**Background**

Growers with small, steep or wet fields cannot always take a tractor sprayer into the crop. They need a battery-powered crop spraying drone that one operator can fill, fly and rinse at the field edge. A specialist maker will build it and sell it through dealers, who also train users, stock packs and do repairs.

**Goals**

- Carry 10 litres (10 kg) of spray and fly for 10 minutes on one charge, starting full.
- Spray a swath of at least 3 m from 1.5 to 3 m above the crop, at any flow from 1.0 to 1.5 L/min.
- Let the operator change droplet size in flight.
- Follow set rows by satellite position. If the radio link is lost, stop spraying and return.
- If one motor stops, come down under control, even when full.
- Fold by hand without tools, with the propellers left on. Folded or open, it stands on its own feet with everything except the landing gear at least 40 mm off the ground.
- Allow filling with the packs in place, through an opening of at least 50 mm. The full mark must be visible from either side.
- Let a dealer replace one rotor arm or one spray head with common hand tools.

**Constraints**

- 200 machines a year.
- At most 2.3 m across the turning propellers and 0.7 m high.
- At most 18 kg with packs and an empty tank.
- Power comes from the packs dealers already stock and charge: lithium polymer, 22.2 V, 16 Ah, 190 × 68 × 70 mm, 1.9 kg each.
- It works outdoors in pesticide mist and is rinsed with a hose after use.
- It lands full on rough headland.

**Design reasoning**

**What a full tank asks of the rotors**

I estimate 15.7 kg with packs, so take-off mass is 25.7 kg, or 252 N. For gusts and climbing I want twice that, about 510 N in all. For a rough landing I take three times the weight, 756 N.

**Four, six or eight rotors inside 2.3 m**

With 40 mm between blade tips, the span limit allows four 929 mm propellers (2.7 m² of disc), six of 740 mm (2.6 m²) or eight of 607 mm (2.3 m²). Four are the most efficient, but three survivors cannot balance the craft. Eight have less disc and two more arms to fold. With six, the controller can idle the rotor opposite a dead one, and the other four still give 4 × 85 = 340 N against 252 N.

I use bought 26-inch (660 mm) propellers with the motors 700 mm from the centre. That leaves 38 mm between tips and a span of 2.05 m.

**Two packs in series**

Hover takes an estimated 3.2 kW. One pack holds 22.2 × 16 = 355 Wh, under seven minutes. Two in parallel would draw 144 A. In series they give 44.4 V and 72 A, with a 125 A fuse in their link.

Each rotor hovers at 252 / 6 = 42 N, which I put at 1.2 N m and 3,500 rpm. Full thrust of 85 N needs √2 times the speed, about 5,000 rpm, and 2.5 N m. A 120 rpm/V outrunner gives 0.08 N m/A, so the peak is 31 A against a 60 A controller. The motor is rated at 1.5 N m continuous. It turns at most 120 × 44.4 = 5,330 rpm unloaded, so full thrust fades as the packs run down.

The bell drives the propeller directly. Two 6900 bearings carry the shaft: the lower one locates it and the upper one floats on a wave washer.

**Arms that lift holds open**

Arms that fold sideways would need a lock that carries flight loads. These fold down, so lift presses each arm against its hinge block: 85 N × 482 mm = 41 N m. About 35 mm above the pivot that is 1.2 kN on the stop face. The latch holds only the arm's weight.

Four disc springs press two phenolic washers with 2.4 kN. At a friction of 0.35 and a mean radius of 4.8 mm, two faces give 8 N m. The heaviest arm weighs down with an estimated 5.4 N m, so it stays where the hand leaves it. Block and root widths are held to ±0.02 mm, because play between the stiff cheeks would take force off the washers.

At 35 degrees a heel on the root lands on a polyurethane buffer. Drawing the buffer's bolt lets the arm swing further for a crate.

**An arm that houses its controller**

The arm is a 40 × 30 mm tube in 6063-T6 with 1.8 mm sides. Where the root's blades end, 85 N × 435 mm = 37 N m gives about 22 MPa. A round tube would need saddles for the motor, spray head and hose clips; flat faces take them directly. The speed controller sits in a window in the underside, in the rotor's wash, and its screwed flange closes the section against twist.

The 2 mm top and bottom plates stand 40 mm apart on the hinge blocks. Each carries about 41 N m / 42 mm = 1 kN per arm.

**Liquid under the centre, spray under the side rotors**

Two side tanks could empty unevenly and tilt the craft. One tank under the centre keeps its load near the rotors' middle. Its lower walls slope to a flat floor with a central sump.

Pressure nozzles tie droplet size to flow. Spinning discs set it by speed, so I use three, each on a 15 W motor. Two hang at the side arm tips, 1.46 m apart, and the third behind the rear legs. A 1.0 mm orifice passes about 0.65 L/min at 3 bar, so three give 1.95 L/min. The bought pump is rated 3 L/min and 4 bar. If those are its end points on a straight line, pump and orifices settle near 1.55 L/min.

**Legs that straddle the tank**

Each pair of legs is one bent hoop of 20 × 1.5 mm tube over the tank, clamped to two hangers under the frame. The feet stand 298 mm ahead of the centre and 110 mm behind it, so the rear pair takes 73% of a hard landing, 276 N a foot. If that all goes up the rear hoop, it acts 149 mm outside the hanger: 41 N m, or 111 MPa in the tube without help from the brace. The foot also lies 49 mm ahead of the hoop's top, which adds 14 N m of twist and brings it to about 115 MPa. The hoops are 6061, bent in the T4 temper, welded to skids and braces, then aged to T6. A screw through the tube at each hanger stops it turning.

**Leads, hoses and the compass**

Leads cross each fold in a 12 mm conduit and snake inside the arm, so they pay out as it folds. Spray hoses run outside in clips. The satellite receiver and compass stand on a mast, away from the pack leads. The battery tray is the lid of the frame's hatch and squeezes a 3 mm gasket to 2 mm. Floor and arms have drains, and the boards are to be varnished.

**Making 200 a year**

- Plates, cheeks and brackets are laser cut; the wall segments are then rolled.
- Arms and arm roots, 1,200 of each, are sawn from extruded profiles. The roots are then milled where they fit.
- Hinge blocks, latches, hangers and saddles are milled.
- Motor bases, bells, shafts and spray heads are turned.
- The HDPE tank is rotationally moulded in 3 mm, which asks for generous radii and loose hole positions. Oversize holes in its lugs take up the scatter.
- Motor cores, pump, cased electronics, propellers and fittings are bought; the power and spray boards are made to our own layout.

**Assembly and service**

The welded gear comes first, then hangers, tank, pump and rear spray head. The floor plate follows with blocks and electronics, then the arms, walls and top plate, and after them a bead of sealant along the wall seams, latches, hoses, mast and tray. Propellers go on last. One nut frees a disc for cleaning. An arm comes off after the tray is lifted, its leads and any spray hose are freed and its pivot and stop bolts are drawn.

**Check against the brief**

- Payload: met; the fill line marks 10 L. The tank holds about 15 L to the brim, 5 kg too much, and the line alone would not prevent a start. A float switch keeps the rotors from starting once the liquid stands 5 mm above the line, at about 10.5 L. It hangs 23 mm ahead of the tank's middle, where a slope of 5 degrees misleads it by 2 mm; near a wall that would be about 15 mm.
- Ten minutes: met on paper; at 28.1 kg (see Mass), hovering full throughout takes about 610 Wh, and pump and discs 14 Wh, 88% of 710 Wh. To be tested.
- Flow: to be tested. 1.0 L/min is within reach, but the estimated 1.55 L/min leaves only 3% above the upper limit asked for. Losses in valves and hoses have to be worked out, and a larger pump chosen if they take it.
- Swath and droplet size: to be tested.
- Row following, and return with the spray off if the link is lost: equipment fitted; to be tested.
- One motor out: lift is sufficient, 340 N against 276 N, but the four survivors need about 1.8 N m, or 2.0 N m at the 28.1 kg that the mass sum below gives with a full tank, above their continuous rating. Whether they stay cool enough until it lands must be worked out. Control is to be tested.
- Folding: met, by hand. Blade tips stay 56 mm up; the lowest items, the rear disc and its hose, stay at least 48 mm up, against 40 mm. The foam feet must be firm enough to give less than 8 mm under a full tank. The weak point is space: on its feet, folding takes only about 140 mm off the span. Real saving needs the stop bolts drawn and the craft lifted. The latch backs up the friction only when the arm is raised. With three disc springs on each pivot, the friction margin would be only a tenth; the fourth brings it to nearly half, but makes the arm stiffer to fold. The 0.35 behind the 8 N m is a guess, and below about 0.23 the arm would still drop, so this is to be tested with wet washers.
- Filling: opening met, with a 60 mm bore against 50 mm and a full line on both sides. The neck has 45 mm of room above it, but 37 mm where the status lamp overlaps its outer edge, and its centre lies 88 mm inside the frame's edge, so the hose must come in from the side. Whether it can turn down in that room isn't shown; if a trial fails, the lamp must move and the tank hang lower. The 2 L ticks are on the far side only.
- Dealer repair: to be tested. Two arm plugs lie just under the hatch's edge.
- Span: met, 2.05 m against 2.3 m. Height: met, 631 mm against 700 mm. Packs: met, two of the dealers' own.
- Mass: missed. The estimate is 15.7 kg, but a piece-by-piece sum is near 17.8 kg before leads and arm hoses. The arms' power leads, about 6.5 m at 40 g/m, and 2 m of hose at 37 g/m add 0.33 kg, which takes it to about 18.1 kg with the other leads still to come. Ten minutes would then use about 88% of the charge. Full thrust would be 510 N / 276 N = 1.85 times the weight, not the twice I want, so motors and propellers must be chosen again. Thinner frame plates and arm sides must bring the sum, with leads, hoses, longer skids, stronger hoops and whatever the new motors and propellers add, down to 18 kg. Half a millimetre off each plate and side saves about 0.5 kg, which leaves 0.7 kg for those additions. They must be weighed before the thicknesses are set, and the strength of plates and arms worked out again.
- Mist and rinsing: to be tested. Bare wall seams would let water in, so a bead of sealant closes them, renewed whenever the top plate comes off.
- Rough landing: missed. With both rear feet down, the hoop bears about 115 MPa, or 126 MPa at 28.1 kg, against the tube's 240 MPa yield. If one foot takes the pair's load, that doubles to 252 MPa, so the hoops need a stronger tube; to be tested. The rear feet end only 129 mm behind the centre, so backward tipping is the weak direction. The skids must reach further back and take the rear feet with them; how far has to be worked out for slopes, full and empty, and the load on hoops and skids with it. The rear disc must move back too, or the longer skids will stand in its spray.

The model that follows has none of the longer skids, stronger hoops, moved rear disc, new motors and propellers, or thinner plates and arm sides, and the sealant isn't drawn. I hold its release until the feet, hoops, rear disc, thrust and weight are settled.

design.py (build123d, millimetres) builds the pieces and their assembly, and ends with product, the parts list, where each made piece names the folder of its shop programs. Its other words: bodies: what moves as one, the first standing still; joins: how the copies of a body hold; joints: a tree, each at 0 in the pose drawn; stops: copies that meet at the end of a range; loops: pins that close a linkage; springs: their two ends; cables: drawn only; order: each copy with the way it comes from, and how far; show: about six seconds of the product at work; along: threaded on before the wire is fixed; bends: pressed aside as the other moves; carries: the load of its use; yearly: how many are made in a year; spec: the ratings, loads, sizes and flows of such a product; drives: what moves each axis; tools: tool points with their payload; balances: it walks, flies, swims or balances; tolerances: datums, sizes and fits that matter, by piece. Part 1 of 4:

FILE: design.py
"""Six-rotor crop sprayer: 10 litres, 1400 mm between opposite motors, arms that fold down. The pump end (-X) is the front."""
import math
from collections import namedtuple
from functools import cache

from build123d import *


# Centre frame
FRAME_Z = 411  # underside
PLATE_T, FRAME_GAP = 2, 40
PLATE_R, WALL_R, WALL_T = 201, 198, 1.5
FLOOR_Z = FRAME_Z + PLATE_T
CEILING_Z = FLOOR_Z + FRAME_GAP
DECK_Z = CEILING_Z + PLATE_T
ARM_ANGLES = [30 + 60 * k for k in range(6)]
TAB_W, TAB_ANGLE, TAB_PLAY = 12, 12, 0.25  # tabs of the wall in slots of the plates
SPACER_R = 184  # twelve spacers behind the wall
EAR_R, EAR_ANGLE = 209, 234  # one spacer stands outside the wall
GROMMET_HOLE = 12
FLOOR_GROMMETS = {"pump": (-178, 0), "lamp": (-162, -24), "tail": (105, 135)}
MAST_GROMMET = (172, 0)
FLOOR_DRAIN, FLOOR_DRAIN_R, FLOOR_DRAIN_ANGLE = 5, 190, 6  # one between each two arms
CLEAR = {2.5: 2.9, 3: 3.4, 4: 4.5, 5: 5.5}  # clearance holes
PITCH = {2.5: 0.45, 3: 0.5, 4: 0.7, 5: 0.8}
CLINCH_HOLE, LEAD_IN = 4.2, 0.4
DOWEL, DOWEL_SLIP = (4, 8), 4.05  # tight in the hinge blocks, free in the plates and cheeks

# Arm hinge, measured from its pivot: X outward, Z up
PIVOT_R, PIVOT_D = 221, 6
RISE, FOLD = 3, 35
STOP_X, BLOCK_X, BLOCK_W, FLOOR_TONGUE_X = -7, -31, 42, -9
BLOCK_WINDOW, BLOCK_WINDOW_R = (22, 28), 5  # cable way, closed toward the frame by a web with a grommet
CONDUIT_D, CONDUIT_Z, CONDUIT_HOLE, CONDUIT_X = 12, 22, 20, (-42, 44)  # gripped by the grommet, it slides in the root and pushes the leads back into the arm
BLOCK_SCREW_X, BLOCK_SCREW_Y, BLOCK_DOWEL_X = -24, 15.5, -19
CHEEK_T, CHEEK_SCREW_X, CHEEK_SCREW_Z, CHEEK_DOWEL_Z = 4, -14, (11, 30), 4
CHEEK_OUTLINE = [(-20.5, FRAME_GAP - 0.2), (-20.5, -5), (-12, -18), (9, -18), (21, 1), (-4, FRAME_GAP - 0.2)]
BUFFER_D, BUFFER_R, BUFFER_ANGLE = 9, 14, 30  # on the stop bolt, inboard of plumb; with that bolt drawn, the arm swings on down for the crate
HEEL_OUTLINE = [(0, 0), (-3, -5), (2, -8.5), (BUFFER_D / 2, -12), (BUFFER_D / 2, -17, 1), (8.5, -17, 2), (9.5, -6, 3), (5.5, -1)]  # as it lands on the buffer, which lies on -Z
LUG_R, STOP_Z, LIP_X, LIP_FOOT, LIP_Z, LIP_R = 6.5, 30, 0, 43, 52, 1
BUSH_D, BUSH_L = 8, 8
FRICTION_WASHER = (2 * LUG_R, 6.2, (BLOCK_W - 40) / 2)  # 2.4 kN on two faces give 8 N m, and the heaviest arm weighs down with 5.4
FORK_BAND = 0.02  # each way, on the milled widths of block and root: the cheeks are stiff, and play between them takes the springs' force off the washers
PIVOT_WASHER, DISC_SPRING, DISC_SPRING_CONE, DISC_SPRINGS = (12, 6.4, 1.6), (12.5, 6.2, 0.7), 0.1, 4  # DIN 2093 A, nested, and pressed in from a cone of 0.3
PIVOT_L, STOP_BOLT_L = 55, BLOCK_W + 2 * CHEEK_T  # the pivot's shoulder ends 1.1 short of its nut, which sets the friction
BLADE_L, BLADE_T, BLADE_PLAY = 40, 5, 0.15  # two blades of the root reach into the arm
ROOT_SCREW_X, ROOT_BORE = (19, 38), 20

# Latch, measured from its pin
LATCH_Z, LATCH_PIN, LEVER_W = 49, 4, 10
LATCH_BASE_T, LATCH_EAR, LATCH_TAIL, LATCH_TOE = 2, (12, 4.8, 12), 18, 9
LATCH_DROP = LATCH_Z - FRAME_GAP - PLATE_T - LATCH_BASE_T
LATCH_OPEN = math.degrees(math.asin(LATCH_DROP / LATCH_TAIL))
HOOK_TIP, HOOK_THROAT, HOOK_RAMP, RAMP_ANGLE = -1.5, 6, (24, 35), 35
LATCH_HOLE, LATCH_WASHER = 5.2, (9, 4.3, 0.8)  # the base shifts 0.6 each way, to set the hook on the lip
SPRING_X, SPRING_D, SPRING_WIRE, SPRING_SEAT, SPRING_POCKET, SPRING_FREE, SPRING_COILS = -12, 6, 0.6, 0.8, 7, 16, 7
SPRING_L = SPRING_SEAT + LATCH_DROP + SPRING_POCKET

# Arm, measured from the pivot along the arm
ARM_W, ARM_H, ARM_Z, ARM_END = 40, 30, 26, 521
ARM_SKIN, ARM_SIDE = 1.2, 1.8  # walls
GROOVE_W, GROOVE_DEPTH, GROOVE_Z = 4, 0.7, 6.5
ARM_TOP, ARM_UNDER = ARM_Z + ARM_H / 2, ARM_Z - ARM_H / 2
MOTOR_X, ATOMISER_X = 482, 505
ESC, ESC_X, ESC_FLANGE, ESC_PITCH, ESC_PLAY = (80, 30, 14), 385, (108, 34, 1.5), (97, 26), 1  # it is plugged in outside the arm, and goes up into a window in the underside, which its flange braces against twist
ARM_DRAIN, ARM_DRAIN_X = 4, 11
MOTOR_PLATE, BACKING_PLATE = (51, 35, 3), (19, 35.6, 4)  # bonded in at the open tip, they spread the loads of motor and atomiser to the side walls
MOTOR_PLATE_X, ATOMISER_SHIM = -19, (16, 10.1, 0.5)  # the shim is picked so that the valve faces inboard
KEY_HOLE = 8  # for the motor screws and their key
SLACK_X, SLACK_STEP, SLACK_SWING, SLACK_WAVES = 66, 30, 18, 8  # the leads snake in the arm, and pay out 15 mm when it folds
TIP_CAP, TIP_SKIRT, TIP_WALL, TIP_BARB = (41, 33, 2.5), 6, 1.8, 0.3
CLIP_X = (110, 210, 310)
SPRAY_ARMS = (2, 5)

# Rotor motor, measured from the top of the arm
MOTOR_D, MOTOR_H = 78, 43
FOOT_PCD, FOOT_PILOT, FOOT_PILOT_H = 35, 25, 1  # motor foot: four M4 on a 35 mm circle round a 25 mm pilot
BASE_T, BASE_STEP, BASE_STEP_D = 5, 7, 74
BASE_VENT, BASE_VENT_R = 12, 28
TUBE_D, TUBE_TOP, TUBE_SHOULDER_D, TUBE_BORE = 27, 35, 30, 19
SHAFT_D, BEARING_D, BEARING_W, BEARING_Z = 10, 22, 6, 5  # 6900, clearance C3
BEARING_SPLIT, BALL_R = 13.8, 1
SHIM, CIRCLIP_T, CIRCLIP_GROOVE, SHAFT_END = (13, 10.1, 1.5), 1, (9.6, 1.1), 1.2  # circlip to DIN 471; the lower shim is picked to leave no end play
SEAT_N7, SEAT_H7, JOURNAL_K5 = BEARING_D - 0.015, BEARING_D + 0.012, SHAFT_D + 0.005  # the lower bearing locates; the upper one floats on a wave washer
WAVE_WASHER, WAVE_HEIGHT = (21.6, 17.8, 0.3), 1.2  # 2.1 free
BEARING_SPACER = (13, 10.2, TUBE_TOP - 2 * BEARING_W - BEARING_Z)
STATOR_D, STATOR_Z, STATOR_H, SLOTS, YOKE_D, TOOTH_W = 68, 13, 15, 24, 40, 3
POLES, RING_D, RING_Z, RING_H = 28, 76, 12, 17
BELL_RIM, BELL_SHOULDER, BELL_CEILING, BELL_TOP, BELL_TOP_D, BELL_BOSS_D = 5.6, 33, 36.5, 40, 68, 32
BELL_VENT, BELL_VENT_R, BELL_SEAM = 10, 24, (29.5, 1, 0.4)  # seam: lower edge, width, depth
SHAFT_HEAD, SHAFT_PRESS, PILOT_H = (14, 1.5), 0.03, 7
PROP_PCD = 23  # propeller seat: four M3 on a 23 mm circle round a 10 mm pilot
PROP_D, PROP_PITCH, PROP_HUB = 660, 216, (36, 6)  # 26 x 8.5 inch
PROP_ROWS = [(10, 26, 5), (40, 30, 5), (70, 46, 5), (110, 57, 5), (160, 54, 4.5), (220, 44, 3.5), (280, 31, 2.5), (315, 20, 1.6), (PROP_D / 2, 8, 1)]  # radius, chord, thickness
CLAMP_D, CLAMP_T = 32, 2

# Landing gear
GEAR_D, GEAR_WALL = 20, 1.5
HOOP_X, HOOP_Z, HOOP_BEND_R = 159, 360, 50
RAKE, SPLAY, TRACK = 15.5, 6.5, 432
FOOT_D, FOOT_W, FOOT_X, FOOT_GRIP = 56, 38, (-298, 110), 2
SKID_Z, SKID_X = FOOT_D / 2, (-326, 145)
LEG_H = (HOOP_Z - SKID_Z) / math.cos(math.radians(RAKE))
LEG_SHORT = 5  # the leg ends this far above the skid's axis
BRACE_D, BRACE_WALL, BRACE_DROP, BRACE_LAP = 12, 2, 278, 3
DRAIN_D = 5  # under each tube that is welded on, for the weld's gas and the anodiser's baths
HANGER_X, HANGER_Y, HANGER_W, HANGER_T = 143, 67, 22, 14
HANGER_PITCH, HANGER_BOSS = 12, 13
SADDLE_T, SADDLE_H, SADDLE_GAP = 4, 22, 4

# Tank
TANK_TOP, TANK_BOTTOM, TANK_WALL, TANK_EDGE = 346, 147, 3, 12
TANK_X, TANK_Y = 187, 163
TANK_SIDE = [(TANK_X, TANK_TOP), (TANK_X, 256), (151, 216), (151, 186), (72, TANK_BOTTOM)]  # half length, height
TANK_END = [(TANK_Y - 6, TANK_TOP), (TANK_Y, 243), (45, TANK_BOTTOM)]  # half width, height
TANK_PLAN = [(TANK_X, 72), (118, TANK_Y)]
RECESS, RECESS_Z = 7, 284  # the upper corners step in beside the legs
BEAD_R, BEAD_DEPTH, BEADS = 12, 5, [(0, 100, 190, 26), (42, -100, 106, 26), (20, 0, 26, 130), (-67, 12, 26, 106)]  # centre and size; they stiffen the top
TICK_D, TICK_X, TICKS = 1.5, -20, [(202, 16), (229, 16), (250, 16), (269, 16), (288, 50)]  # height and length, every 2 litres; the long one, the fill line, stands on both sides
TANK_BLEND = 6
NECK_AT = (-70, -100)  # as near the side as it can be, for a hand and a filling hose
NECK_D, NECK_H, NECK_BORE, NECK_PITCH, FILLER_CAP_H = 70, 20, 60, 6, 16  # DIN 71 canister neck, spun into the tank
NECK_FLANGE, NECK_HOLE = (84, 3), 66
SUMP_D, SUMP_H, SUMP_ROOT, SUMP_EDGE, OUTLET_D, OUTLET_FLANGE = 44, 5, 1, 3.5, 20, (30, 5)
VENT_X, VENT_HOLE = 97, 12
FLOAT_X, FLOAT_HOLE, FLOAT_FLANGE, FLOAT_THREAD, FLOAT_HEAD = -23, 27, (36, 7), (20.96, 9, 1.814), (27, 8)  # G 1/2, on the flat between two beads
FLOAT, FLOAT_LEVEL = (18, 16), 293  # it passes through the boss, and opens its contact 5 above the fill line
INSERT_D, INSERT_FLANGE = 7, 1
HANGER_Z = TANK_TOP + 1
BOSS_X, BOSS_Y, BOSS_FLANGE, BOSS_SPIGOT = 138, 42, (36, 2.5), (14, 14)  # the tank hangs on four welded bosses
TANK_LUG, TANK_LUG_W, TANK_LUG_HOLE, LUG_SCREW_Z = (30, 30, 5), 14, 6.5, 372  # four screws from the sides let it down
TANK_LUG_Y, TANK_LUG_Z = HANGER_Y - HANGER_T / 2, TANK_TOP + BOSS_FLANGE[1]
HOSE_D, HOSE_BORE, HOSE_GRIP = 8, 5, 14

# Pump, measured from the motor's axis under the head
PUMP_Z, PUMP_HEAD, PUMP_MOTOR = 254, (-32, -14, 26, 58, 62), (55, 93)  # head: front, joint, back, width, height
PUMP_FOOT_Y, PUMP_FOOT_Z, PUMP_FOOT_T, PUMP_MOUNT = 38, (34, 54), 3, 2
CRANK_Z, CRANK, PORT_X, PORT_Z, PORT_Y = 36, 1, -24, 44, 33
BRACKET_T, BRACKET_Y, BRACKET_Z = 5, 56, (304, 324)
BRACKET_X = -TANK_X - INSERT_FLANGE - BRACKET_T
PUMP_X = BRACKET_X - PUMP_MOUNT - PUMP_HEAD[2]

# Atomiser, measured from its mounting face
STUD_D, STUD_H, STUD_BORE, STUD_HOLE = 10, 9, 5, 10.3  # M10 x 1
CAP_T, CAP_THREAD, CAP_PLUG, CAP_BORE = 5, 22, 8, 16  # M22 x 1
BODY_D, BULGE_D, BULGE_Z, BODY_END = 26, 36, (-46, -53), -77
SPINNER, SPINNER_Z, SPINNER_SHAFT, SPINNER_SCREW_Y = (20, 38), -61, 4, 7.5
SLEEVE_D, LIP_SEAL, SEAL_GRIP, SEAL_WASHER = 21, (9, 3), 0.2, (6, 2.7, 0.5)
INLET_Z, INLET_D, INLET_PITCH, CHANNEL_X = -69, 9.73, 0.907, -8  # G 1/8
DISC_D, COVER_Z, DISC_Z, DISC_END, DISC_HUB = 45, -78, -89, -101, 10
DISC_GROOVES, DISC_GROOVE, DISC_SCREW_R, COVER_MOUTH = 12, (2, 1.5, 9), 18, (23, 27)
DISC_PIN, DISC_PIN_Z, DISC_NUT_Z, DISC_NUT_WELL, SPINNER_END = (1.5, 8), -80.5, -97, 12, -103.5  # a nut holds the disc up against the pin that drives it
VALVE_X, VALVE_REACH = -30, 26
TAIL_TILT, TAIL_BEND, TAIL_FLANGE, TAIL_LEG, TAIL_W, TAIL_T, TAIL_R, TAIL_SCREW_Y = 12, 58, (-14, 13), 62.5, 32, 4, 5, 9
TAIL_OVER, TAIL_CORNERS = 7, (3, 10)
MANIFOLD_DROP, MANIFOLD_D, MANIFOLD_REACH, MANIFOLD_BRANCH = 232, 15, 26, 50

# Packs, measured along them
PACK, PACK_ANGLE = (190, 68, 70), -60
TRAY, TRAY_SCREWS, HATCH, HATCH_R = (218, 152), [(204, 110), (74, 143)], (178, 120), 24
TRAY_SPACER, TRAY_GASKET_W, TRAY_GASKET_T = (7, 3.2, 2), 6, 3  # the tray is the hatch's lid; its slots lie outside the gasket
TRAY_Z = DECK_Z + TRAY_SPACER[2]
PAD_T, PAD_FITTED, PAD_W, PAD_X = 2, 1.7, 30, 60  # the straps draw the packs into the pads
STRAP_X, STRAP_W, STRAP_T = (-74, 0, 74), 20, 1.2
PACK_Z = TRAY_Z + PLATE_T + PAD_FITTED
SOCKETS, SOCKET_SCREW_X, SOCKET_CUT = [(108, -110), (-108, 110)], 18, (24, 13)
BALANCE_PLUG, BALANCE_AT, PACK_LEAD_X, PACK_LEAD_RISE = (20, 6, 12), (0, -6.5, 72), PACK[0] / 2 - 7, 34  # it hangs beside the pack's main leads

# Antenna mast
MAST_X, MAST_FOOT, MAST_D, MAST_DEPTH, MAST_L = 221, (15, 10, 76), 5, 24, 108
MAST_DOWEL, MAST_DOWEL_X = (2, 6), 5.2  # keeps the compass's heading
MAST_POST_D = 12  # ties the mast's foot to both plates
SEAT_D, SEAT_H, SEAT_DEPTH, PUCK = 68, 20, 14, (64, 10)
MAST_Z = DECK_Z + MAST_FOOT[2] - MAST_DEPTH
SEAT_Z = MAST_Z + MAST_L - SEAT_DEPTH

# Electronics
BOARD_R, BOARD_T, BOARD_LIFT, BOARD_PITCH = 62, 2, 10, 44
BOARD_Z = FLOOR_Z + BOARD_LIFT
DECK_LIFT, DECK_SIZE, DECK_T, DAMPER_T = 12, 54, 1.5, 2
CONTROLLER = (52, 34, 11)
CONTROLLER_Z = BOARD_Z + BOARD_T + DECK_LIFT + DECK_T + DAMPER_T
XT60, QS8, XT30 = (16, 8, 7.2), (27, 15, 13), (10, 5, 5)  # width, height, pitch of the poles
SOCKET_L, SUPPLY_L, PLUG_L, PLUG_GRIP, VOLTS = 16, 25, 12, 0.04, 44.4
AUX_ANGLES = {"power module": 120, "pump": 180, "atomisers": 240}
XT30_PINS, XT60_PINS, QS8_PINS = (BOARD_R - SOCKET_L + 2, 1.9), (BOARD_R - SOCKET_L + 1, 2.7), (BOARD_R - SUPPLY_L + 4, 6)  # radius on the board, hole
REGULATOR, REGULATOR_PITCH, REGULATOR_R = (34, 47, 24), 57, 122
SPRAY_BOARD, SPRAY_BOARD_T, SPRAY_BOARD_PITCH, SPRAY_BOARD_AT = (50, 50), 1.6, 42, (300, 116)
MODULES = {"Power module": ((40, 28, 12), 120, 116), "Radio receiver": ((26, 46, 11), 0, 152), "Telemetry radio": ((30, 52, 11), 60, 116)}  # size, bearing, radius
FUSE, FUSE_PITCH, FUSE_AT = (24, 64, 26), 40, (60, 86)
LAMP, LAMP_AT = (66, 34, 8), (-82, -146)
AERIAL, AERIAL_AT = (60, 28, 5), (45, 150)  # under the frame, whose metal would screen the radios
SPRAY_PORTS = {"supply": (-11, -17), "signal": (-18, -7), 1: (19, 0), 2: (19, -12), 3: (19, 12)}
MAIN_D, POWER_D, PHASE_D, LEAD_D, SIGNAL_D, COAX_D = 6, 4, 2.8, 3, 2, 1.4  # leads: 8, 12 and 14 AWG, twin or multi-core, signal pair, aerial or float switch
MAST_TIE_Z, MAST_LEAD, LEG_LEAD = 68, 6.7, 11.7

UP = (Align.CENTER, Align.CENTER, Align.MIN)
DOWN = (Align.CENTER, Align.CENTER, Align.MAX)
SIDES = (-1, 1)
Bore = namedtuple("Bore", "at along d depth tap thread ream pitch sink", defaults=(0, 0, False, 0, 0))


def sin(degrees):
    return math.sin(math.radians(degrees))


def cos(degrees):
    return math.cos(math.radians(degrees))


def tan(degrees):
    return math.tan(math.radians(degrees))


def polar(radius, degrees):
    return radius * cos(degrees), radius * sin(degrees)


def turned(x, y, degrees):
    return x * cos(degrees) - y * sin(degrees), x * sin(degrees) + y * cos(degrees)


def corners(length, width):
    return [(a * length / 2, b * width / 2) for a in SIDES for b in SIDES]


def circle_of(diameter, count, start=0):
    return [polar(diameter / 2, start + 360 * k / count) for k in range(count)]


def facing(at, along):
    return Plane(at, z_dir=along).location


def tapped(at, along, size, thread, through=False):
    """A metric tapped hole; a blind one is drilled three pitches deeper than its thread."""
    return Bore(at, along, size - PITCH[size], thread + (0.5 if through else 3 * PITCH[size]), size, thread)


def led_in(*bores):
    """The same holes, with a chamfer at the mouth."""
    return [hole._replace(sink=max(hole.d, hole.tap) + 2 * LEAD_IN) for hole in bores]


def drill(bores):
    """Cuts drilled, reamed and tapped holes into the part that is being built."""
    with BuildPart() as holes:
        for hole in bores:
            with Locations(facing(hole.at, hole.along)):
                Cylinder(hole.d / 2, hole.depth, align=UP)
                with Locations((0, 0, hole.depth)):
                    Cone(hole.d / 2, 0, hole.d / 2 / tan(59), align=UP)
                if hole.tap:
                    Cylinder(hole.tap / 2, hole.thread, align=UP)
                if hole.sink:
                    Cone(hole.sink / 2, 0, hole.sink / 2, align=UP)
    add(holes.part, mode=Mode.SUBTRACT)


def rod(at, along, diameter, length, mode=Mode.ADD):
    with Locations(facing(at, along)):
        Cylinder(diameter / 2, length, align=UP, mode=mode)


def outline(points, plane=Plane.XY):
    """A closed sketch through (x, y) or (x, y, corner radius)."""
    with BuildSketch(plane) as sketch:
        Polygon(*[p[:2] for p in points], align=None)
        for x, y, radius in (p for p in points if len(p) == 3):
            fillet(sketch.vertices().sort_by_distance((x, y, 0))[0], radius)
    return sketch.sketch


def rounded(points, radius):
    return [(*p, radius) for p in points]


# ---------------------------------------------------------------- centre frame

SPACERS = circle_of(2 * SPACER_R, 12, 15) + [polar(EAR_R, EAR_ANGLE)]
WALL_HALF = 30 - math.degrees(math.asin((BLOCK_W / 2 + 0.3) / (WALL_R - WALL_T)))
HANGER_SCREWS = [(x + s * HANGER_PITCH / 2, y) for x, y in corners(2 * HANGER_X, 2 * HANGER_Y) for s in SIDES]
REGULATOR_SCREWS = [turned(REGULATOR_R, s * REGULATOR_PITCH / 2, AUX_ANGLES[n]) for n in ("pump", "atomisers") for s in SIDES]
SPRAY_BOARD_POSTS = [turned(SPRAY_BOARD_AT[1] + x, y, SPRAY_BOARD_AT[0]) for x, y in corners(SPRAY_BOARD_PITCH, SPRAY_BOARD_PITCH)]
BOARD_POSTS = corners(BOARD_PITCH, BOARD_PITCH)
TRAY_HOLES = [hole for size in TRAY_SCREWS for hole in corners(*size)]
TRAY_POSTS = [turned(x, y, PACK_ANGLE) for x, y in TRAY_HOLES]
SOCKET_POSTS = [(x + s * SOCKET_SCREW_X, y) for x, y in SOCKETS for s in SIDES]
FUSE_SCREWS = [turned(FUSE_AT[1], s * FUSE_PITCH / 2, FUSE_AT[0]) for s in SIDES]
PLATE_BORES = [Bore((*polar(PIVOT_R + BLOCK_DOWEL_X, a), PLATE_T), (0, 0, -1), DOWEL_SLIP, PLATE_T + 1, ream=True) for a in ARM_ANGLES]
TOP_PLATE_BORES = PLATE_BORES + [Bore((MAST_X + MAST_DOWEL_X, 0, PLATE_T), (0, 0, -1), MAST_DOWEL[0] + 0.1, PLATE_T + 1)]


def plate_sketch(tongue_x, tongue_w):
    """What both plates share: a tongue at each hinge and under the mast, the ear, the wall's slots and the screw holes."""
    with BuildSketch() as sketch:
        Circle(PLATE_R)
        with PolarLocations(PIVOT_R + tongue_x, 6, ARM_ANGLES[0]):
            Rectangle(30, tongue_w, align=(Align.MAX, Align.CENTER))
        add(outline([polar(PLATE_R - 8, EAR_ANGLE - 5), (*polar(EAR_R + 8, EAR_ANGLE - 2), 5), (*polar(EAR_R + 8, EAR_ANGLE + 2), 5), polar(PLATE_R - 8, EAR_ANGLE + 22)]))
        add(outline([(PLATE_R - 3, -24), (MAST_X + 12, -10, 8), (MAST_X + 12, 10, 8), (PLATE_R - 3, 24)]))
        with Locations((MAST_X, 0)):
            Circle(CLEAR[5] / 2, mode=Mode.SUBTRACT)
        for side in SIDES:
            with PolarLocations(WALL_R - WALL_T / 2, 6, side * TAB_ANGLE):
                Rectangle(WALL_T + 2 * TAB_PLAY, TAB_W + 2 * TAB_PLAY, mode=Mode.SUBTRACT)
        with Locations(*[turned(PIVOT_R + BLOCK_SCREW_X, s * BLOCK_SCREW_Y, a) for a in ARM_ANGLES for s in SIDES]):
            Circle(CLEAR[4] / 2, mode=Mode.SUBTRACT)
        with Locations(*SPACERS):
            Circle(CLEAR[3] / 2, mode=Mode.SUBTRACT)
    return sketch.sketch


def make_bottom_plate():
    with BuildPart() as plate:
        with BuildSketch():
            add(plate_sketch(FLOOR_TONGUE_X, ARM_W + 1))
            with Locations(*HANGER_SCREWS):
                Circle(CLEAR[4] / 2, mode=Mode.SUBTRACT)
            with Locations(*BOARD_POSTS, *SPRAY_BOARD_POSTS, *REGULATOR_SCREWS, *FUSE_SCREWS):
                Circle(CLEAR[3] / 2, mode=Mode.SUBTRACT)
            with Locations(*FLOOR_GROMMETS.values()):
                Circle(GROMMET_HOLE / 2, mode=Mode.SUBTRACT)
            with PolarLocations(FLOOR_DRAIN_R, 6, FLOOR_DRAIN_ANGLE):
                Circle(FLOOR_DRAIN / 2, mode=Mode.SUBTRACT)
        extrude(amount=PLATE_T)
        drill(PLATE_BORES)
    return plate.part


def make_top_plate():
    with BuildPart() as plate:
        with BuildSketch():
            add(plate_sketch(STOP_X - 0.5, BLOCK_W + 2 * CHEEK_T))
            RectangleRounded(*HATCH, HATCH_R, rotation=PACK_ANGLE, mode=Mode.SUBTRACT)  # hatch under the tray
            with Locations(*TRAY_POSTS, *SOCKET_POSTS):
                Circle(CLINCH_HOLE / 2, mode=Mode.SUBTRACT)
            with Locations(*SOCKETS):
                RectangleRounded(SOCKET_CUT[0] + 0.4, SOCKET_CUT[1] + 0.4, 1, mode=Mode.SUBTRACT)
            with Locations(MAST_GROMMET):
                Circle(GROMMET_HOLE / 2, mode=Mode.SUBTRACT)
        extrude(amount=PLATE_T)
        drill(TOP_PLATE_BORES)
    return plate.part


def make_frame_wall():
    tab = math.degrees(TAB_W / (WALL_R - WALL_T / 2))
    with BuildPart() as wall:
        for start, span, high in ((-WALL_HALF, 2 * WALL_HALF, FRAME_GAP), *((s * TAB_ANGLE - tab / 2, tab, FRAME_GAP + 2 * PLATE_T) for s in SIDES)):
            with BuildSketch(Plane.XZ.rotated((0, 0, start))):
                with Locations((WALL_R - WALL_T / 2, FRAME_GAP / 2)):
                    Rectangle(WALL_T, high)
            revolve(revolution_arc=span)
    return wall.part


BLOCK_BORES = led_in(*(tapped((BLOCK_SCREW_X, s * BLOCK_SCREW_Y, z), (0, 0, way), 4, 10) for s in SIDES for z, way in ((0, 1), (FRAME_GAP, -1))))
BLOCK_BORES += led_in(*(tapped((CHEEK_SCREW_X, s * BLOCK_W / 2, z), (0, -s, 0), 4, 12.5, True) for s in SIDES for z in CHEEK_SCREW_Z))
BLOCK_BORES += led_in(*(Bore((BLOCK_DOWEL_X, 0, z), (0, 0, way), DOWEL[0], 7.5, ream=True) for z, way in ((0, 1), (FRAME_GAP, -1))))
BLOCK_BORES += led_in(*(Bore((CHEEK_SCREW_X, s * BLOCK_W / 2, CHEEK_DOWEL_Z), (0, -s, 0), DOWEL[0], 6, ream=True) for s in SIDES))


def make_hinge_block():
    with BuildPart() as block:
        with Locations((BLOCK_X, 0, 0)):
            Box(STOP_X - BLOCK_X, BLOCK_W, FRAME_GAP, align=(Align.MIN, Align.CENTER, Align.MIN))
        with BuildSketch(Plane.YZ.offset(STOP_X)):
            with Locations((0, FRAME_GAP / 2)):
                RectangleRounded(*BLOCK_WINDOW, BLOCK_WINDOW_R)
        extrude(amount=BLOCK_X + PLATE_T - STOP_X, mode=Mode.SUBTRACT)
        rod((BLOCK_X, 0, CONDUIT_Z), (1, 0, 0), CONDUIT_HOLE, PLATE_T, Mode.SUBTRACT)
        drill(BLOCK_BORES)
    return block.part


BUFFER_X, BUFFER_Z = turned(0, -BUFFER_R, -BUFFER_ANGLE)
CHEEK_BORES = [*led_in(Bore((0, 0, CHEEK_T), (0, 0, -1), PIVOT_D, CHEEK_T + 1, ream=True)), Bore((CHEEK_SCREW_X, CHEEK_DOWEL_Z, CHEEK_T), (0, 0, -1), DOWEL_SLIP, CHEEK_T + 1, ream=True)]
CHEEK_BORES += led_in(Bore((BUFFER_X, BUFFER_Z, CHEEK_T), (0, 0, -1), PIVOT_D + 0.1, CHEEK_T + 1))


def make_cheek():
    with BuildPart() as cheek:
        extrude(outline(rounded(CHEEK_OUTLINE, 2)), CHEEK_T, (0, 0, 1))
        with Locations(*[(CHEEK_SCREW_X, z) for z in CHEEK_SCREW_Z]):
            Hole(CLEAR[4] / 2)
        drill(CHEEK_BORES)
    return cheek.part


LATCH_BASE_OUTLINE = [(LATCH_TOE + 1, -20.5, 3), (LATCH_TOE + 1, 20.5, 3), (-6, 20.5, 3), (-LATCH_TAIL - 1, 6, 3), (-LATCH_TAIL - 1, -6, 3), (-6, -20.5, 3)]
LATCH_EAR_Y = LEVER_W / 2 + 0.2 + LATCH_EAR[1] / 2
LATCH_BASE_BORES = led_in(Bore((0, LATCH_EAR_Y + LATCH_EAR[1] / 2, 0), (0, -1, 0), LATCH_PIN, 22, ream=True))


def make_latch_base():
    with BuildPart() as base:
        extrude(outline(LATCH_BASE_OUTLINE, Plane.XY.offset(-LATCH_DROP)), LATCH_BASE_T, (0, 0, -1))
        with Locations(*[(0, s * LATCH_EAR_Y, -LATCH_DROP) for s in SIDES]):
            Box(*LATCH_EAR[:2], LATCH_EAR[2] - LATCH_BASE_T, align=UP)
        with Locations(*[(0, s * BLOCK_SCREW_Y) for s in SIDES]):
            Hole(LATCH_HOLE / 2)
        rod((SPRING_X, 0, -LATCH_DROP), (0, 0, -1), SPRING_D + 1, SPRING_SEAT, Mode.SUBTRACT)
        drill(LATCH_BASE_BORES)
    return base.part


def hook_x(z):
    """The lip of the raised arm. The hook's face lies on it from below the pin to above it, so the arm's weight can't lift the hook."""
    return (LIP_X - (LATCH_Z + z) * sin(RISE)) / cos(RISE) - BLOCK_SCREW_X


LEVER_OUTLINE = [(-LATCH_TAIL, 0), (-7, 0, 3), (-3, 0.6 - LATCH_DROP, 2), (LATCH_TOE - 2, -LATCH_DROP), (LATCH_TOE, -LATCH_DROP), (14, HOOK_THROAT, 2.5), (hook_x(HOOK_THROAT), HOOK_THROAT, 2.5),
                 (hook_x(HOOK_TIP), HOOK_TIP, 0.5), (HOOK_RAMP[0], HOOK_TIP, 3), (HOOK_RAMP[1], HOOK_TIP + (HOOK_RAMP[1] - HOOK_RAMP[0]) * tan(RAMP_ANGLE), 2),
                 (HOOK_RAMP[1], 14, 2), (-3, 14, 3), (-7, 20, 2), (-LATCH_TAIL, 20, 2)]
LEVER_BORES = [Bore((0, 0, LEVER_W / 2), (0, 0, -1), LATCH_PIN + 0.05, LEVER_W + 1, ream=True)]


def make_latch_lever():
    with BuildPart() as lever:
        extrude(outline(LEVER_OUTLINE), LEVER_W / 2, both=True)
        drill(LEVER_BORES)
        rod((SPRING_X, 0, 0), (0, 1, 0), SPRING_D + 1, SPRING_POCKET, Mode.SUBTRACT)
    return lever.part


def make_latch_spring():
    with BuildPart() as spring:
        Cylinder(SPRING_D / 2, SPRING_L, align=UP)
        Hole(SPRING_D / 2 - SPRING_WIRE)
    return spring.part


# ---------------------------------------------------------------- arms

BLADE_Y, BLADE_H = ARM_W / 2 - ARM_SIDE - BLADE_PLAY, ARM_H - 2 * ARM_SKIN - 2 * BLADE_PLAY
ROOT_BORES = [*led_in(Bore((0, ARM_W / 2, 0), (0, -1, 0), BUSH_D, ARM_W + 1, ream=True)), Bore((-LUG_R, 0, ARM_Z), (1, 0, 0), ROOT_BORE, 2 * LUG_R + 1, sink=ROOT_BORE + 4)]
ROOT_BORES += [tapped((x, s * BLADE_Y, ARM_Z), (0, -s, 0), 4, BLADE_T + 1.5, True) for x in ROOT_SCREW_X for s in SIDES]


def root_sketch():
    """Side view of the root: lug, stop face, the lip that the latch hooks, the heel and the blades."""
    with BuildSketch() as sketch:
        Circle(LUG_R)
        add(outline([(0, 0), (LUG_R, 0), (LUG_R, LIP_FOOT, 1), (LIP_X, LIP_FOOT, 2), (LIP_X, LIP_Z, LIP_R), (*turned(STOP_X, LIP_Z - 0.3, -RISE), 2.5),
                     turned(STOP_X, STOP_Z, -RISE), (-LUG_R, 0)]))
        add(outline([(*turned(x, z, FOLD - RISE - BUFFER_ANGLE), *radius) for x, z, *radius in HEEL_OUTLINE]))
        with Locations((LUG_R, ARM_Z)):
            Rectangle(BLADE_L, BLADE_H, align=(Align.MIN, Align.CENTER))
        chamfer(sketch.vertices().group_by(Axis.X)[-1], 1)
    return sketch.sketch


def make_arm_root():
    with BuildPart() as root:
        with BuildSketch(Plane.XZ):
            add(root_sketch())
        extrude(amount=ARM_W / 2, both=True)
        with BuildSketch(Plane.YZ.offset(LUG_R)):
            with Locations((0, ARM_Z)):
                Rectangle(ARM_W, ARM_H)
            with Locations(*[(s * (BLADE_Y - BLADE_T / 2), ARM_Z) for s in SIDES]):
                Rectangle(BLADE_T, ARM_H, mode=Mode.SUBTRACT)
        extrude(amount=BLADE_L, mode=Mode.SUBTRACT)
        drill(ROOT_BORES)
    return root.part


MOTOR_SCREWS = circle_of(FOOT_PCD, 4, 45)
ARM_BORES = [Bore((x, s * ARM_W / 2, ARM_Z), (0, -s, 0), CLEAR[4], 4) for x in ROOT_SCREW_X for s in SIDES]
ARM_BORES += [Bore((MOTOR_X + x, y, ARM_TOP), (0, 0, -1), CLEAR[4], 3) for x, y in MOTOR_SCREWS]
ARM_BORES += [Bore((MOTOR_X + x, y, ARM_UNDER), (0, 0, 1), KEY_HOLE, 3) for x, y in MOTOR_SCREWS]
ESC_SCREWS = corners(*ESC_PITCH)
ARM_BORES += [Bore((ESC_X + x, y, ARM_UNDER), (0, 0, 1), CLINCH_HOLE, 3) for x, y in ESC_SCREWS]
ARM_BORES += [Bore((MOTOR_X, 0, ARM_TOP), (0, 0, -1), FOOT_PILOT, 2), Bore((ARM_DRAIN_X, 0, ARM_UNDER), (0, 0, 1), ARM_DRAIN, 3)]
ARM_BORES += [Bore((MOTOR_X - BASE_VENT_R, 0, ARM_TOP), (0, 0, -1), BASE_VENT, 3), Bore((ATOMISER_X, 0, ARM_UNDER), (0, 0, 1), STUD_D + 0.2, 3)]  # phase leads; atomiser or drain


def arm_sketch():
    with BuildSketch() as sketch:
        RectangleRounded(ARM_W, ARM_H, 1.5)
        RectangleRounded(ARM_W - 2 * ARM_SIDE, ARM_H - 2 * ARM_SKIN, 0.4, mode=Mode.SUBTRACT)
        with GridLocations(ARM_W, 2 * GROOVE_Z, 2, 2):
            RectangleRounded(2 * GROOVE_DEPTH, GROOVE_W, 0.5, mode=Mode.SUBTRACT)
    return sketch.sketch


def window_sketch():
    with BuildSketch(Plane.XY.offset(ARM_UNDER)) as sketch:
        with Locations((ESC_X, 0)):
            RectangleRounded(ESC[0] + 4 * ESC_PLAY, ESC[1] + 2 * ESC_PLAY, 5)
    return sketch.sketch


def make_arm():
    with BuildPart() as arm:
        with BuildSketch(Plane.YZ.offset(LUG_R)):
            with Locations((0, ARM_Z)):
                add(arm_sketch())
        extrude(amount=ARM_END - LUG_R)
        extrude(window_sketch(), ARM_SKIN, mode=Mode.SUBTRACT)
        drill(ARM_BORES)
    return arm.part


def make_motor_plate():
    with BuildPart() as plate:
        with BuildSketch():
            with Locations((MOTOR_PLATE_X, 0)):
                RectangleRounded(*MOTOR_PLATE[:2], 3, align=(Align.MIN, Align.CENTER))
            Circle(8, mode=Mode.SUBTRACT)
            with Locations(*MOTOR_SCREWS):
                Circle(CLEAR[4] / 2, mode=Mode.SUBTRACT)
        extrude(amount=MOTOR_PLATE[2])
    return plate.part


BACKING_BORES = [Bore((0, 0, 0), (0, 0, 1), STUD_D - 1, BACKING_PLATE[2] + 3, STUD_D, BACKING_PLATE[2] + 2, pitch=1)]


def make_backing_plate():
    (long, wide, thick), (x, y) = BACKING_PLATE, MOTOR_SCREWS[0]
    notch_x, notch_y = MOTOR_X + x - ATOMISER_X + KEY_HOLE / 2 + 0.5, y - KEY_HOLE / 2 - 0.5  # clear of the motor screws
    half = [(long / 2, wide / 2), (notch_x, wide / 2), (notch_x, notch_y), (-long / 2, notch_y)]
    with BuildPart() as plate:
        extrude(outline(rounded(half + [(a, -b) for a, b in half[::-1]], 1.5)), thick, (0, 0, 1))
        drill(BACKING_BORES)
    return plate.part


def make_tip_cap():
    wide, high = ARM_W - 2 * ARM_SIDE, ARM_H - 2 * ARM_SKIN
    with BuildPart() as cap:
        with BuildSketch():
            RectangleRounded(*TIP_CAP[:2], 2)
        extrude(amount=TIP_CAP[2], taper=3)
        with BuildSketch():
            RectangleRounded(wide, high, 2.5)
        extrude(amount=-TIP_SKIRT / 2, taper=0.6)
        with BuildSketch(Plane.XY.offset(-TIP_SKIRT / 2)):  # a barb all round, which gives
            RectangleRounded(wide + 2 * TIP_BARB, high + 2 * TIP_BARB, 2.5 + TIP_BARB)
        extrude(amount=-TIP_SKIRT / 2, taper=12)
        with BuildSketch():
            RectangleRounded(wide - 2 * TIP_WALL, high - 2 * TIP_WALL, 1)
        extrude(amount=-TIP_SKIRT, taper=-1, mode=Mode.SUBTRACT)
        fillet(cap.faces().filter_by(Plane.XY).filter_by_position(Axis.Z, -0.1, 0.1).sort_by(SortBy.AREA)[-1].edges(), 0.6)
    return cap.part


# ---------------------------------------------------------------- rotor motors

BASE_OUTSIDE = [(TUBE_D / 2 - 0.5, TUBE_TOP), (TUBE_D / 2, TUBE_TOP - 0.5), (TUBE_D / 2, STATOR_Z), (TUBE_SHOULDER_D / 2, STATOR_Z), (TUBE_SHOULDER_D / 2, BASE_STEP),
                (BASE_STEP_D / 2, BASE_STEP), (BASE_STEP_D / 2, BASE_T), (MOTOR_D / 2, BASE_T), (MOTOR_D / 2, 1.5), (MOTOR_D / 2 - 1.5, 0)]
BASE_PILOT = [(FOOT_PILOT / 2 - 0.05, 0), (FOOT_PILOT / 2 - 0.05, 0.3 - FOOT_PILOT_H), (FOOT_PILOT / 2 - 0.35, -FOOT_PILOT_H)]
BASE_LOWER_SEAT = [(BEARING_D / 2 + 0.4, -FOOT_PILOT_H), (SEAT_N7 / 2, 0.4 - FOOT_PILOT_H), (SEAT_N7 / 2, BEARING_Z + BEARING_W), (TUBE_BORE / 2, BEARING_Z + BEARING_W)]
WAVE_Z = TUBE_TOP - BEARING_W - WAVE_HEIGHT
BASE_UPPER_SEAT = [(BEARING_D / 2 + 0.4, TUBE_TOP), (SEAT_H7 / 2, TUBE_TOP - 0.4), (SEAT_H7 / 2, WAVE_Z), (TUBE_BORE / 2, WAVE_Z)]
BASE_BORES = [Bore((x, y, 0), (0, 0, 1), 4 - PITCH[4], BASE_STEP + 2, 4, BASE_STEP + 1.5) for x, y in MOTOR_SCREWS]
BASE_BORES += [Bore((x, y, 0), (0, 0, 1), BASE_VENT, BASE_STEP + 1) for x, y in circle_of(2 * BASE_VENT_R, 6)]


def make_motor_base():
    with BuildPart() as base:
        revolve(outline(BASE_OUTSIDE + BASE_PILOT + BASE_LOWER_SEAT + BASE_UPPER_SEAT[::-1], Plane.XZ))
        drill(BASE_BORES)
    return base.part


BELL_OUTSIDE = [(BELL_BOSS_D / 2, MOTOR_H), (BELL_BOSS_D / 2, BELL_TOP), (BELL_TOP_D / 2 + 2, BELL_TOP, 4), (MOTOR_D / 2, BELL_SHOULDER, 6), (MOTOR_D / 2, BELL_RIM)]
BELL_INSIDE = [(RING_D / 2 + 0.3, BELL_RIM), (RING_D / 2, BELL_RIM + 0.5), (RING_D / 2, RING_Z + RING_H), (RING_D / 2 - 1, RING_Z + RING_H), (RING_D / 2 - 1, BELL_SHOULDER), (BELL_TOP_D / 2 + 1, BELL_CEILING), (SHAFT_D / 2, BELL_CEILING)]
BELL_RECESS = [(SHAFT_HEAD[0] / 2 + 0.25, MOTOR_H), (SHAFT_HEAD[0] / 2 + 0.25, MOTOR_H - SHAFT_HEAD[1]), (SHAFT_D / 2 + 0.5, MOTOR_H - SHAFT_HEAD[1]), (SHAFT_D / 2, MOTOR_H - SHAFT_HEAD[1] - 0.5)]
PROP_SCREWS = circle_of(PROP_PCD, 4, 45)
BELL_BORES = [tapped((x, y, MOTOR_H), (0, 0, -1), 3, MOTOR_H - BELL_CEILING + 1, True) for x, y in PROP_SCREWS]
BELL_BORES += [Bore((x, y, BELL_TOP), (0, 0, -1), BELL_VENT, 4) for x, y in circle_of(2 * BELL_VENT_R, 8)]


def make_motor_bell():
    with BuildPart() as bell:
        revolve(outline(BELL_OUTSIDE + BELL_INSIDE + BELL_RECESS[::-1], Plane.XZ))
        with BuildSketch(Plane.XZ):
            with Locations((MOTOR_D / 2 - BELL_SEAM[2], BELL_SEAM[0])):
                Rectangle(1, BELL_SEAM[1], align=(Align.MIN, Align.MIN))
        revolve(mode=Mode.SUBTRACT)
        drill(BELL_BORES)
    return bell.part


SHAFT_PILOT = [(SHAFT_D / 2 - 0.55, MOTOR_H + PILOT_H), (SHAFT_D / 2 - 0.03, MOTOR_H + PILOT_H - 0.5), (SHAFT_D / 2 - 0.03, MOTOR_H), (SHAFT_HEAD[0] / 2, MOTOR_H)]
SHAFT_JOURNAL = [(SHAFT_D / 2 - 0.5, SHAFT_END), (JOURNAL_K5 / 2, SHAFT_END + 0.5), (JOURNAL_K5 / 2, BELL_CEILING), ((SHAFT_D + SHAFT_PRESS) / 2, BELL_CEILING + 0.5),
                 ((SHAFT_D + SHAFT_PRESS) / 2, MOTOR_H - SHAFT_HEAD[1]), (SHAFT_HEAD[0] / 2, MOTOR_H - SHAFT_HEAD[1])]
CIRCLIP_SEAT = BEARING_Z - SHIM[2]


def make_motor_shaft():
    with BuildPart() as shaft:
        revolve(outline([(0, SHAFT_END), *SHAFT_JOURNAL, *SHAFT_PILOT[::-1], (0, MOTOR_H + PILOT_H)], Plane.XZ))
        with BuildSketch(Plane.XZ):
            with Locations((CIRCLIP_GROOVE[0] / 2, CIRCLIP_SEAT - CIRCLIP_T)):
                Rectangle(1, CIRCLIP_GROOVE[1], align=(Align.MIN, Align.MIN))
        revolve(mode=Mode.SUBTRACT)
    return shaft.part


def make_bearing_spacer():
    with BuildPart() as spacer:
        Cylinder(BEARING_SPACER[0] / 2, BEARING_SPACER[2], align=UP)
        Hole(BEARING_SPACER[1] / 2)
    return spacer.part


def make_stator_core():
    with BuildPart() as core:
        with BuildSketch():
            Circle(STATOR_D / 2)
            with PolarLocations(0, SLOTS, 180 / SLOTS):
                reach, shoe = STATOR_D / 2 - 1.5, 0.9
                near, far = (r * tan(180 / SLOTS) - TOOTH_W / 2 for r in (YOKE_D / 2, reach))
                Polygon((YOKE_D / 2, -near), (reach, -far), (reach + 2, -shoe / 3), (reach + 2, shoe / 3), (reach, far), (YOKE_D / 2, near), align=None, mode=Mode.SUBTRACT)
            Circle(TUBE_D / 2 + 0.02, mode=Mode.SUBTRACT)
        extrude(amount=STATOR_H)
    return core.part


def make_stator_winding():
    inner, outer, head = YOKE_D / 2 + 1, STATOR_D / 2 - 2.2, 3
    with BuildPart() as winding:
        with BuildSketch(Plane.XY.offset(-head)):
            with PolarLocations(0, SLOTS):
                Polygon(*[(r, s * (r * tan(180 / SLOTS) - 0.3)) for r, s in ((inner, -1), (outer, -1), (outer, 1), (inner, 1))], align=None)
        with BuildSketch(Plane.XY.offset(-head - 1)) as links:  # joins the coils into three phases
            Circle(BASE_VENT_R + 2)
            Circle(BASE_VENT_R - 2, mode=Mode.SUBTRACT)
        extrude(winding.pending_faces[:-1], STATOR_H + 2 * head)
        extrude(links.sketch, 1.5)
        with PolarLocations((inner + outer) / 2, SLOTS):
            Box(outer - inner + 1, TOOTH_W + 0.1, STATOR_H, align=UP, mode=Mode.SUBTRACT)
    return winding.part


def make_magnet_ring():
    with BuildPart() as ring:
        with BuildSketch():
            Circle(RING_D / 2 - 0.03)
            Circle(RING_D / 2 - 1.5, mode=Mode.SUBTRACT)
            with PolarLocations(STATOR_D / 2 + 0.5, POLES):
                Rectangle(2.2, 6.2, align=(Align.MIN, Align.CENTER))
        extrude(amount=RING_H)
    return ring.part


def blade_section(radius, chord, thick, hand):
    """A cambered section at the angle that the pitch gives; it lies flat at the hub."""
    angle = math.degrees(math.atan(PROP_PITCH / (2 * math.pi * radius))) * min(1, max(0, (radius - 20) / 80)) ** 1.3
    camber = 0 if radius < 30 else 0.04 * chord
    upper, lower = [[turned(chord * (0.4 - f), 4 * camber * f * (1 - f) + s * thick * h / 2, angle) for f, h in ((0, 0.1), (0.08, 0.7), (0.3, 1), (0.65, 0.7), (1, 0.12))] for s in (1, -1)]
    with BuildSketch(Plane.YZ.offset(radius)) as section:
        with BuildLine():
            top, bottom = (Spline(*[(hand * y, z + PROP_HUB[1] / 2) for y, z in side]) for side in (upper, lower))
            Line(top @ 0, bottom @ 0)
            Line(top @ 1, bottom @ 1)
        make_face()
    return section.sketch


def propeller(hand):
    with BuildPart() as prop:
        blade = loft([blade_section(*row, hand) for row in PROP_ROWS], mode=Mode.PRIVATE)
        with PolarLocations(0, 2):
            add(blade)
        Cylinder(PROP_HUB[0] / 2, PROP_HUB[1], align=UP)
        Hole(SHAFT_D / 2)
        with Locations(*PROP_SCREWS):
            Hole(1.6)
    return prop.part


def make_propeller_ccw():
    return propeller(1)


def make_propeller_cw():
    return propeller(-1)


def make_propeller_clamp():
    with BuildPart() as clamp:
        Cylinder(CLAMP_D / 2, CLAMP_T, align=UP)
        Hole(SHAFT_D / 2 + 0.15)
        with Locations(*PROP_SCREWS):
            Hole(CLEAR[3] / 2)
    return clamp.part


# ---------------------------------------------------------------- landing gear

def leg_y(drop):
    """Half the hoop's width, so far below its top."""
    return TRACK / 2 - (LEG_H - drop) * tan(SPLAY)


LEVEL = Vector(cos(RAKE), 0, sin(RAKE))  # along the skids, as the hoop sees it
HOOP_PATH = [(0, s * leg_y(drop), -drop) for s, drop in ((-1, LEG_H - LEG_SHORT), (-1, 0), (1, 0), (1, LEG_H - LEG_SHORT))]
HOOP_BORES = [Bore(tuple(Vector(0, s * HANGER_Y, 0) + LEVEL * GEAR_D / 2), tuple(-LEVEL), CLEAR[5], GEAR_D + 1) for s in SIDES]
HOOP_BORES += [Bore((0, s * (leg_y(BRACE_DROP) - GEAR_D / 2 - 1), -BRACE_DROP), (0, s, 0), DRAIN_D, 2 * GEAR_WALL + 2) for s in SIDES]
HOOP_NOTCHES = [Bore(tuple(Vector(0, s * TRACK / 2, -LEG_H) + LEVEL * 15), tuple(-LEVEL), GEAR_D, 30) for s in SIDES]

def make_leg_hoop():
    with BuildPart() as hoop:
        with BuildLine():
            path = FilletPolyline(*HOOP_PATH, radius=HOOP_BEND_R)
        with BuildSketch(Plane(path @ 0, z_dir=path % 0)):
            Circle(GEAR_D / 2)
            Circle(GEAR_D / 2 - GEAR_WALL, mode=Mode.SUBTRACT)
        sweep(path=path)
        drill(HOOP_BORES + HOOP_NOTCHES)
    return hoop.part


SKID_BORES = [Bore((s * HOOP_X - (HOOP_Z - SKID_Z - GEAR_D / 2) * tan(RAKE), 0, GEAR_D / 2), (0, 0, -1), DRAIN_D, 2 * GEAR_WALL + 1) for s in SIDES]


def make_skid():
    with BuildPart() as skid:
        rod((SKID_X[0], 0, 0), (1, 0, 0), GEAR_D, SKID_X[1] - SKID_X[0])
        rod((SKID_X[0], 0, 0), (1, 0, 0), GEAR_D - 2 * GEAR_WALL, SKID_X[1] - SKID_X[0], Mode.SUBTRACT)
        drill(SKID_BORES)
    return skid.part


BRACE_HALF = leg_y(BRACE_DROP) - GEAR_D / 2 + BRACE_LAP
BRACE_NOTCHES = [Bore((0, s * leg_y(BRACE_DROP - 10), 10), (0, s * sin(SPLAY), -cos(SPLAY)), GEAR_D, 20) for s in SIDES]
TAIL_WAY = Vector(-sin(TAIL_BEND + TAIL_TILT + RAKE), 0, cos(TAIL_BEND + TAIL_TILT + RAKE))  # square to the bracket's leg, as the brace sees it
BRACE_BORES = [Bore(tuple(Vector(0, s * TAIL_SCREW_Y, 0) + TAIL_WAY * BRACE_D / 2), tuple(-TAIL_WAY), CLEAR[3], BRACE_D + 1) for s in SIDES]


def brace(bores):
    with BuildPart() as tube:
        rod((0, -BRACE_HALF, 0), (0, 1, 0), BRACE_D, 2 * BRACE_HALF)
        rod((0, -BRACE_HALF, 0), (0, 1, 0), BRACE_D - 2 * BRACE_WALL, 2 * BRACE_HALF, Mode.SUBTRACT)
        drill(bores)
    return tube.part


def make_front_brace():
    return brace(BRACE_NOTCHES)


def make_rear_brace():
    return brace(BRACE_NOTCHES + BRACE_BORES)


def make_foot():
    with BuildPart() as foot:
        Cylinder(FOOT_D / 2, FOOT_W)
        Hole((GEAR_D - FOOT_GRIP) / 2)
    return foot.part


# Hanger: X outward from its post, Y up from the tank
SEAT_X, SEAT_Y, HANGER_H = HOOP_X - HANGER_X, HOOP_Z - HANGER_Z, FRAME_Z - HANGER_Z
HANGER_OUTLINE = [(-HANGER_W / 2, 0, 1), (HANGER_BOSS, 0, 1), (HANGER_BOSS, 2 * SEAT_Y, 1), (HANGER_W / 2, 2 * SEAT_Y + 5, 5), (HANGER_W / 2, HANGER_H), (-HANGER_W / 2, HANGER_H)]
HANGER_BORES = led_in(*(tapped((s * HANGER_PITCH / 2, HANGER_H, 0), (0, -1, 0), 4, 10) for s in SIDES))
HANGER_BORES += [tapped((SEAT_X - GEAR_D / 2 + 0.5, SEAT_Y, 0), (-1, 0, 0), 5, 19.5, True), Bore((BOSS_X - HANGER_X, LUG_SCREW_Z - HANGER_Z, HANGER_T / 2), (0, 0, -1), CLEAR[4], HANGER_T + 1)]


def make_hanger():
    with BuildPart() as hanger:
        with BuildSketch():
            add(outline(HANGER_OUTLINE))
            with Locations((SEAT_X, SEAT_Y)):
                Circle(GEAR_D / 2, mode=Mode.SUBTRACT)
        extrude(amount=HANGER_T / 2, both=True)
        drill(HANGER_BORES)
    return hanger.part


SADDLE_X = GEAR_D / 2 + SADDLE_T
SADDLE_BORES = [Bore((SADDLE_X, 0, 0), (-1, 0, 0), CLEAR[5], SADDLE_T + 2)]


def make_saddle():
    with BuildPart() as saddle:
        with BuildSketch():
            add(outline([(SADDLE_GAP, -SADDLE_H / 2), (SADDLE_X, -SADDLE_H / 2, 6), (SADDLE_X, SADDLE_H / 2, 6), (SADDLE_GAP, SADDLE_H / 2)]))
            Circle(GEAR_D / 2, mode=Mode.SUBTRACT)
        extrude(amount=HANGER_T / 2, both=True)
        drill(SADDLE_BORES)
    return saddle.part


# ---------------------------------------------------------------- tank

def both_sides(points):
    return [(-a, b) for a, b in points] + points[::-1]


@cache
def tank_core():
    """The tank's flat faces, set in by the radius of its edges."""
    plan = TANK_PLAN + [(-x, y) for x, y in TANK_PLAN[::-1]]
    with BuildPart() as core:
        for plane, points, mode in ((Plane.XZ, both_sides(TANK_SIDE), Mode.ADD), (Plane.YZ, both_sides(TANK_END), Mode.INTERSECT), (Plane.XY, plan + [(-x, -y) for x, y in plan], Mode.INTERSECT)):
            with BuildSketch(plane):
                Polygon(*points, align=None)
                offset(amount=-TANK_EDGE, kind=Kind.INTERSECTION)
            extrude(amount=2 * TANK_X, both=True, mode=mode)
    return core.part


def tank_hollows(inset):
    """What the four corner recesses and the beads take from the tank."""
    (x0, y0), (x1, y1) = TANK_PLAN
    hollows = []
    for a, b in corners(2, 2):
        with BuildPart(Plane((a * (x0 + x1) / 2, b * (y0 + y1) / 2, RECESS_Z - inset), x_dir=(a * (y1 - y0), b * (x0 - x1), 0)), mode=Mode.PRIVATE) as recess:
            with Locations((-RECESS - inset, 0, 0)):
                Box(60, 76 + 2 * inset, 120, align=(Align.MIN, Align.CENTER, Align.MIN))
            fillet(recess.edges(), 9 + inset)
        hollows.append(recess.part)
    with BuildPart(mode=Mode.PRIVATE) as beads:
        for x, y, long, wide in BEADS:
            with Locations((x, y, TANK_TOP - BEAD_DEPTH - inset)):
                Box(long + 2 * inset, wide + 2 * inset, 60, align=UP)
        fillet(beads.edges(), BEAD_R + inset)
    return [*hollows, beads.part]


def tank_body(inset):
    """The moulded shape, or with an inset the room in it."""
    with BuildPart() as body:
        add(offset(tank_core(), TANK_EDGE - inset, kind=Kind.ARC, mode=Mode.PRIVATE))
        for hollow in tank_hollows(inset):
            add(hollow, mode=Mode.SUBTRACT)
            fillet(body.edges(Select.NEW), TANK_BLEND - inset)
        radius, skirt, floor = SUMP_D / 2 - inset, SUMP_D / 2 + SUMP_ROOT + 1, TANK_BOTTOM + inset
        revolve(outline([(0, floor + 10), (skirt, floor + 10), (skirt, floor), (radius, floor, SUMP_ROOT + inset), (radius, floor - SUMP_H, SUMP_EDGE - inset), (0, floor - SUMP_H)], Plane.XZ))
    return body.part


def tank_outside():
    """The moulded shape with the ticks that its level is read by."""
    with BuildPart() as body:
        add(tank_body(0))
        for side, ticks in ((1, TICKS), (-1, TICKS[-1:])):
            for z, long in ticks:
                (y0, z0), (y1, z1) = TANK_END[:2] if z > TANK_END[1][1] else TANK_END[1:]
                rod((TICK_X - long / 2, side * (y0 + (y1 - y0) * (z - z0) / (z1 - z0)), z), (1, 0, 0), TICK_D, long)
    return body.part


TANK_BOSSES = corners(2 * BOSS_X, 2 * BOSS_Y)
TANK_FRONT_INSERTS = [(s * BRACKET_Y, z) for s in SIDES for z in BRACKET_Z]
OUTLET_Z = TANK_BOTTOM - SUMP_H
TANK_BORES = [Bore((x, y, TANK_TOP), (0, 0, -1), BOSS_SPIGOT[0], 5) for x, y in TANK_BOSSES] + [Bore((-TANK_X, y, z), (1, 0, 0), INSERT_D, 5) for y, z in TANK_FRONT_INSERTS]
TANK_BORES += [Bore((FLOAT_X, 0, TANK_TOP), (0, 0, -1), FLOAT_HOLE, 5), Bore((VENT_X, 0, TANK_TOP), (0, 0, -1), VENT_HOLE, 5), Bore((0, 0, OUTLET_Z), (0, 0, 1), OUTLET_D, 5), Bore((*NECK_AT, TANK_TOP), (0, 0, -1), NECK_HOLE, 5)]


def make_tank():
    with BuildPart() as tank:
        add(tank_outside())
        add(tank_body(TANK_WALL), mode=Mode.SUBTRACT)
        drill(TANK_BORES)
    return tank.part


TANK_LUG_BORES = [Bore((0, TANK_LUG_Y - BOSS_Y, 0), (0, 0, 1), TANK_LUG_HOLE, TANK_LUG[2] + 1), tapped((0, 0, LUG_SCREW_Z - TANK_LUG_Z), (0, 1, 0), 4, TANK_LUG[2] + 1.5, True)]


def make_tank_lug():
    """Its back lies on the hanger, and its foot points to +Y. The foot's wide hole takes up the moulding's scatter."""
    wide, high, thick = TANK_LUG
    with BuildPart() as lug:
        extrude(outline([(0, 0), (wide, 0), (wide, thick), (thick, thick), (thick, high), (0, high)], Plane.YZ), TANK_LUG_W / 2, both=True)
        drill(TANK_LUG_BORES)
    return lug.part


PUMP_FEET = [(s * PUMP_FOOT_Y, z) for s in SIDES for z in PUMP_FOOT_Z]
PUMP_BRACKET_BORES = [tapped((y, PUMP_Z + z, BRACKET_T), (0, 0, -1), 4, BRACKET_T + 1.5, True) for y, z in PUMP_FEET]
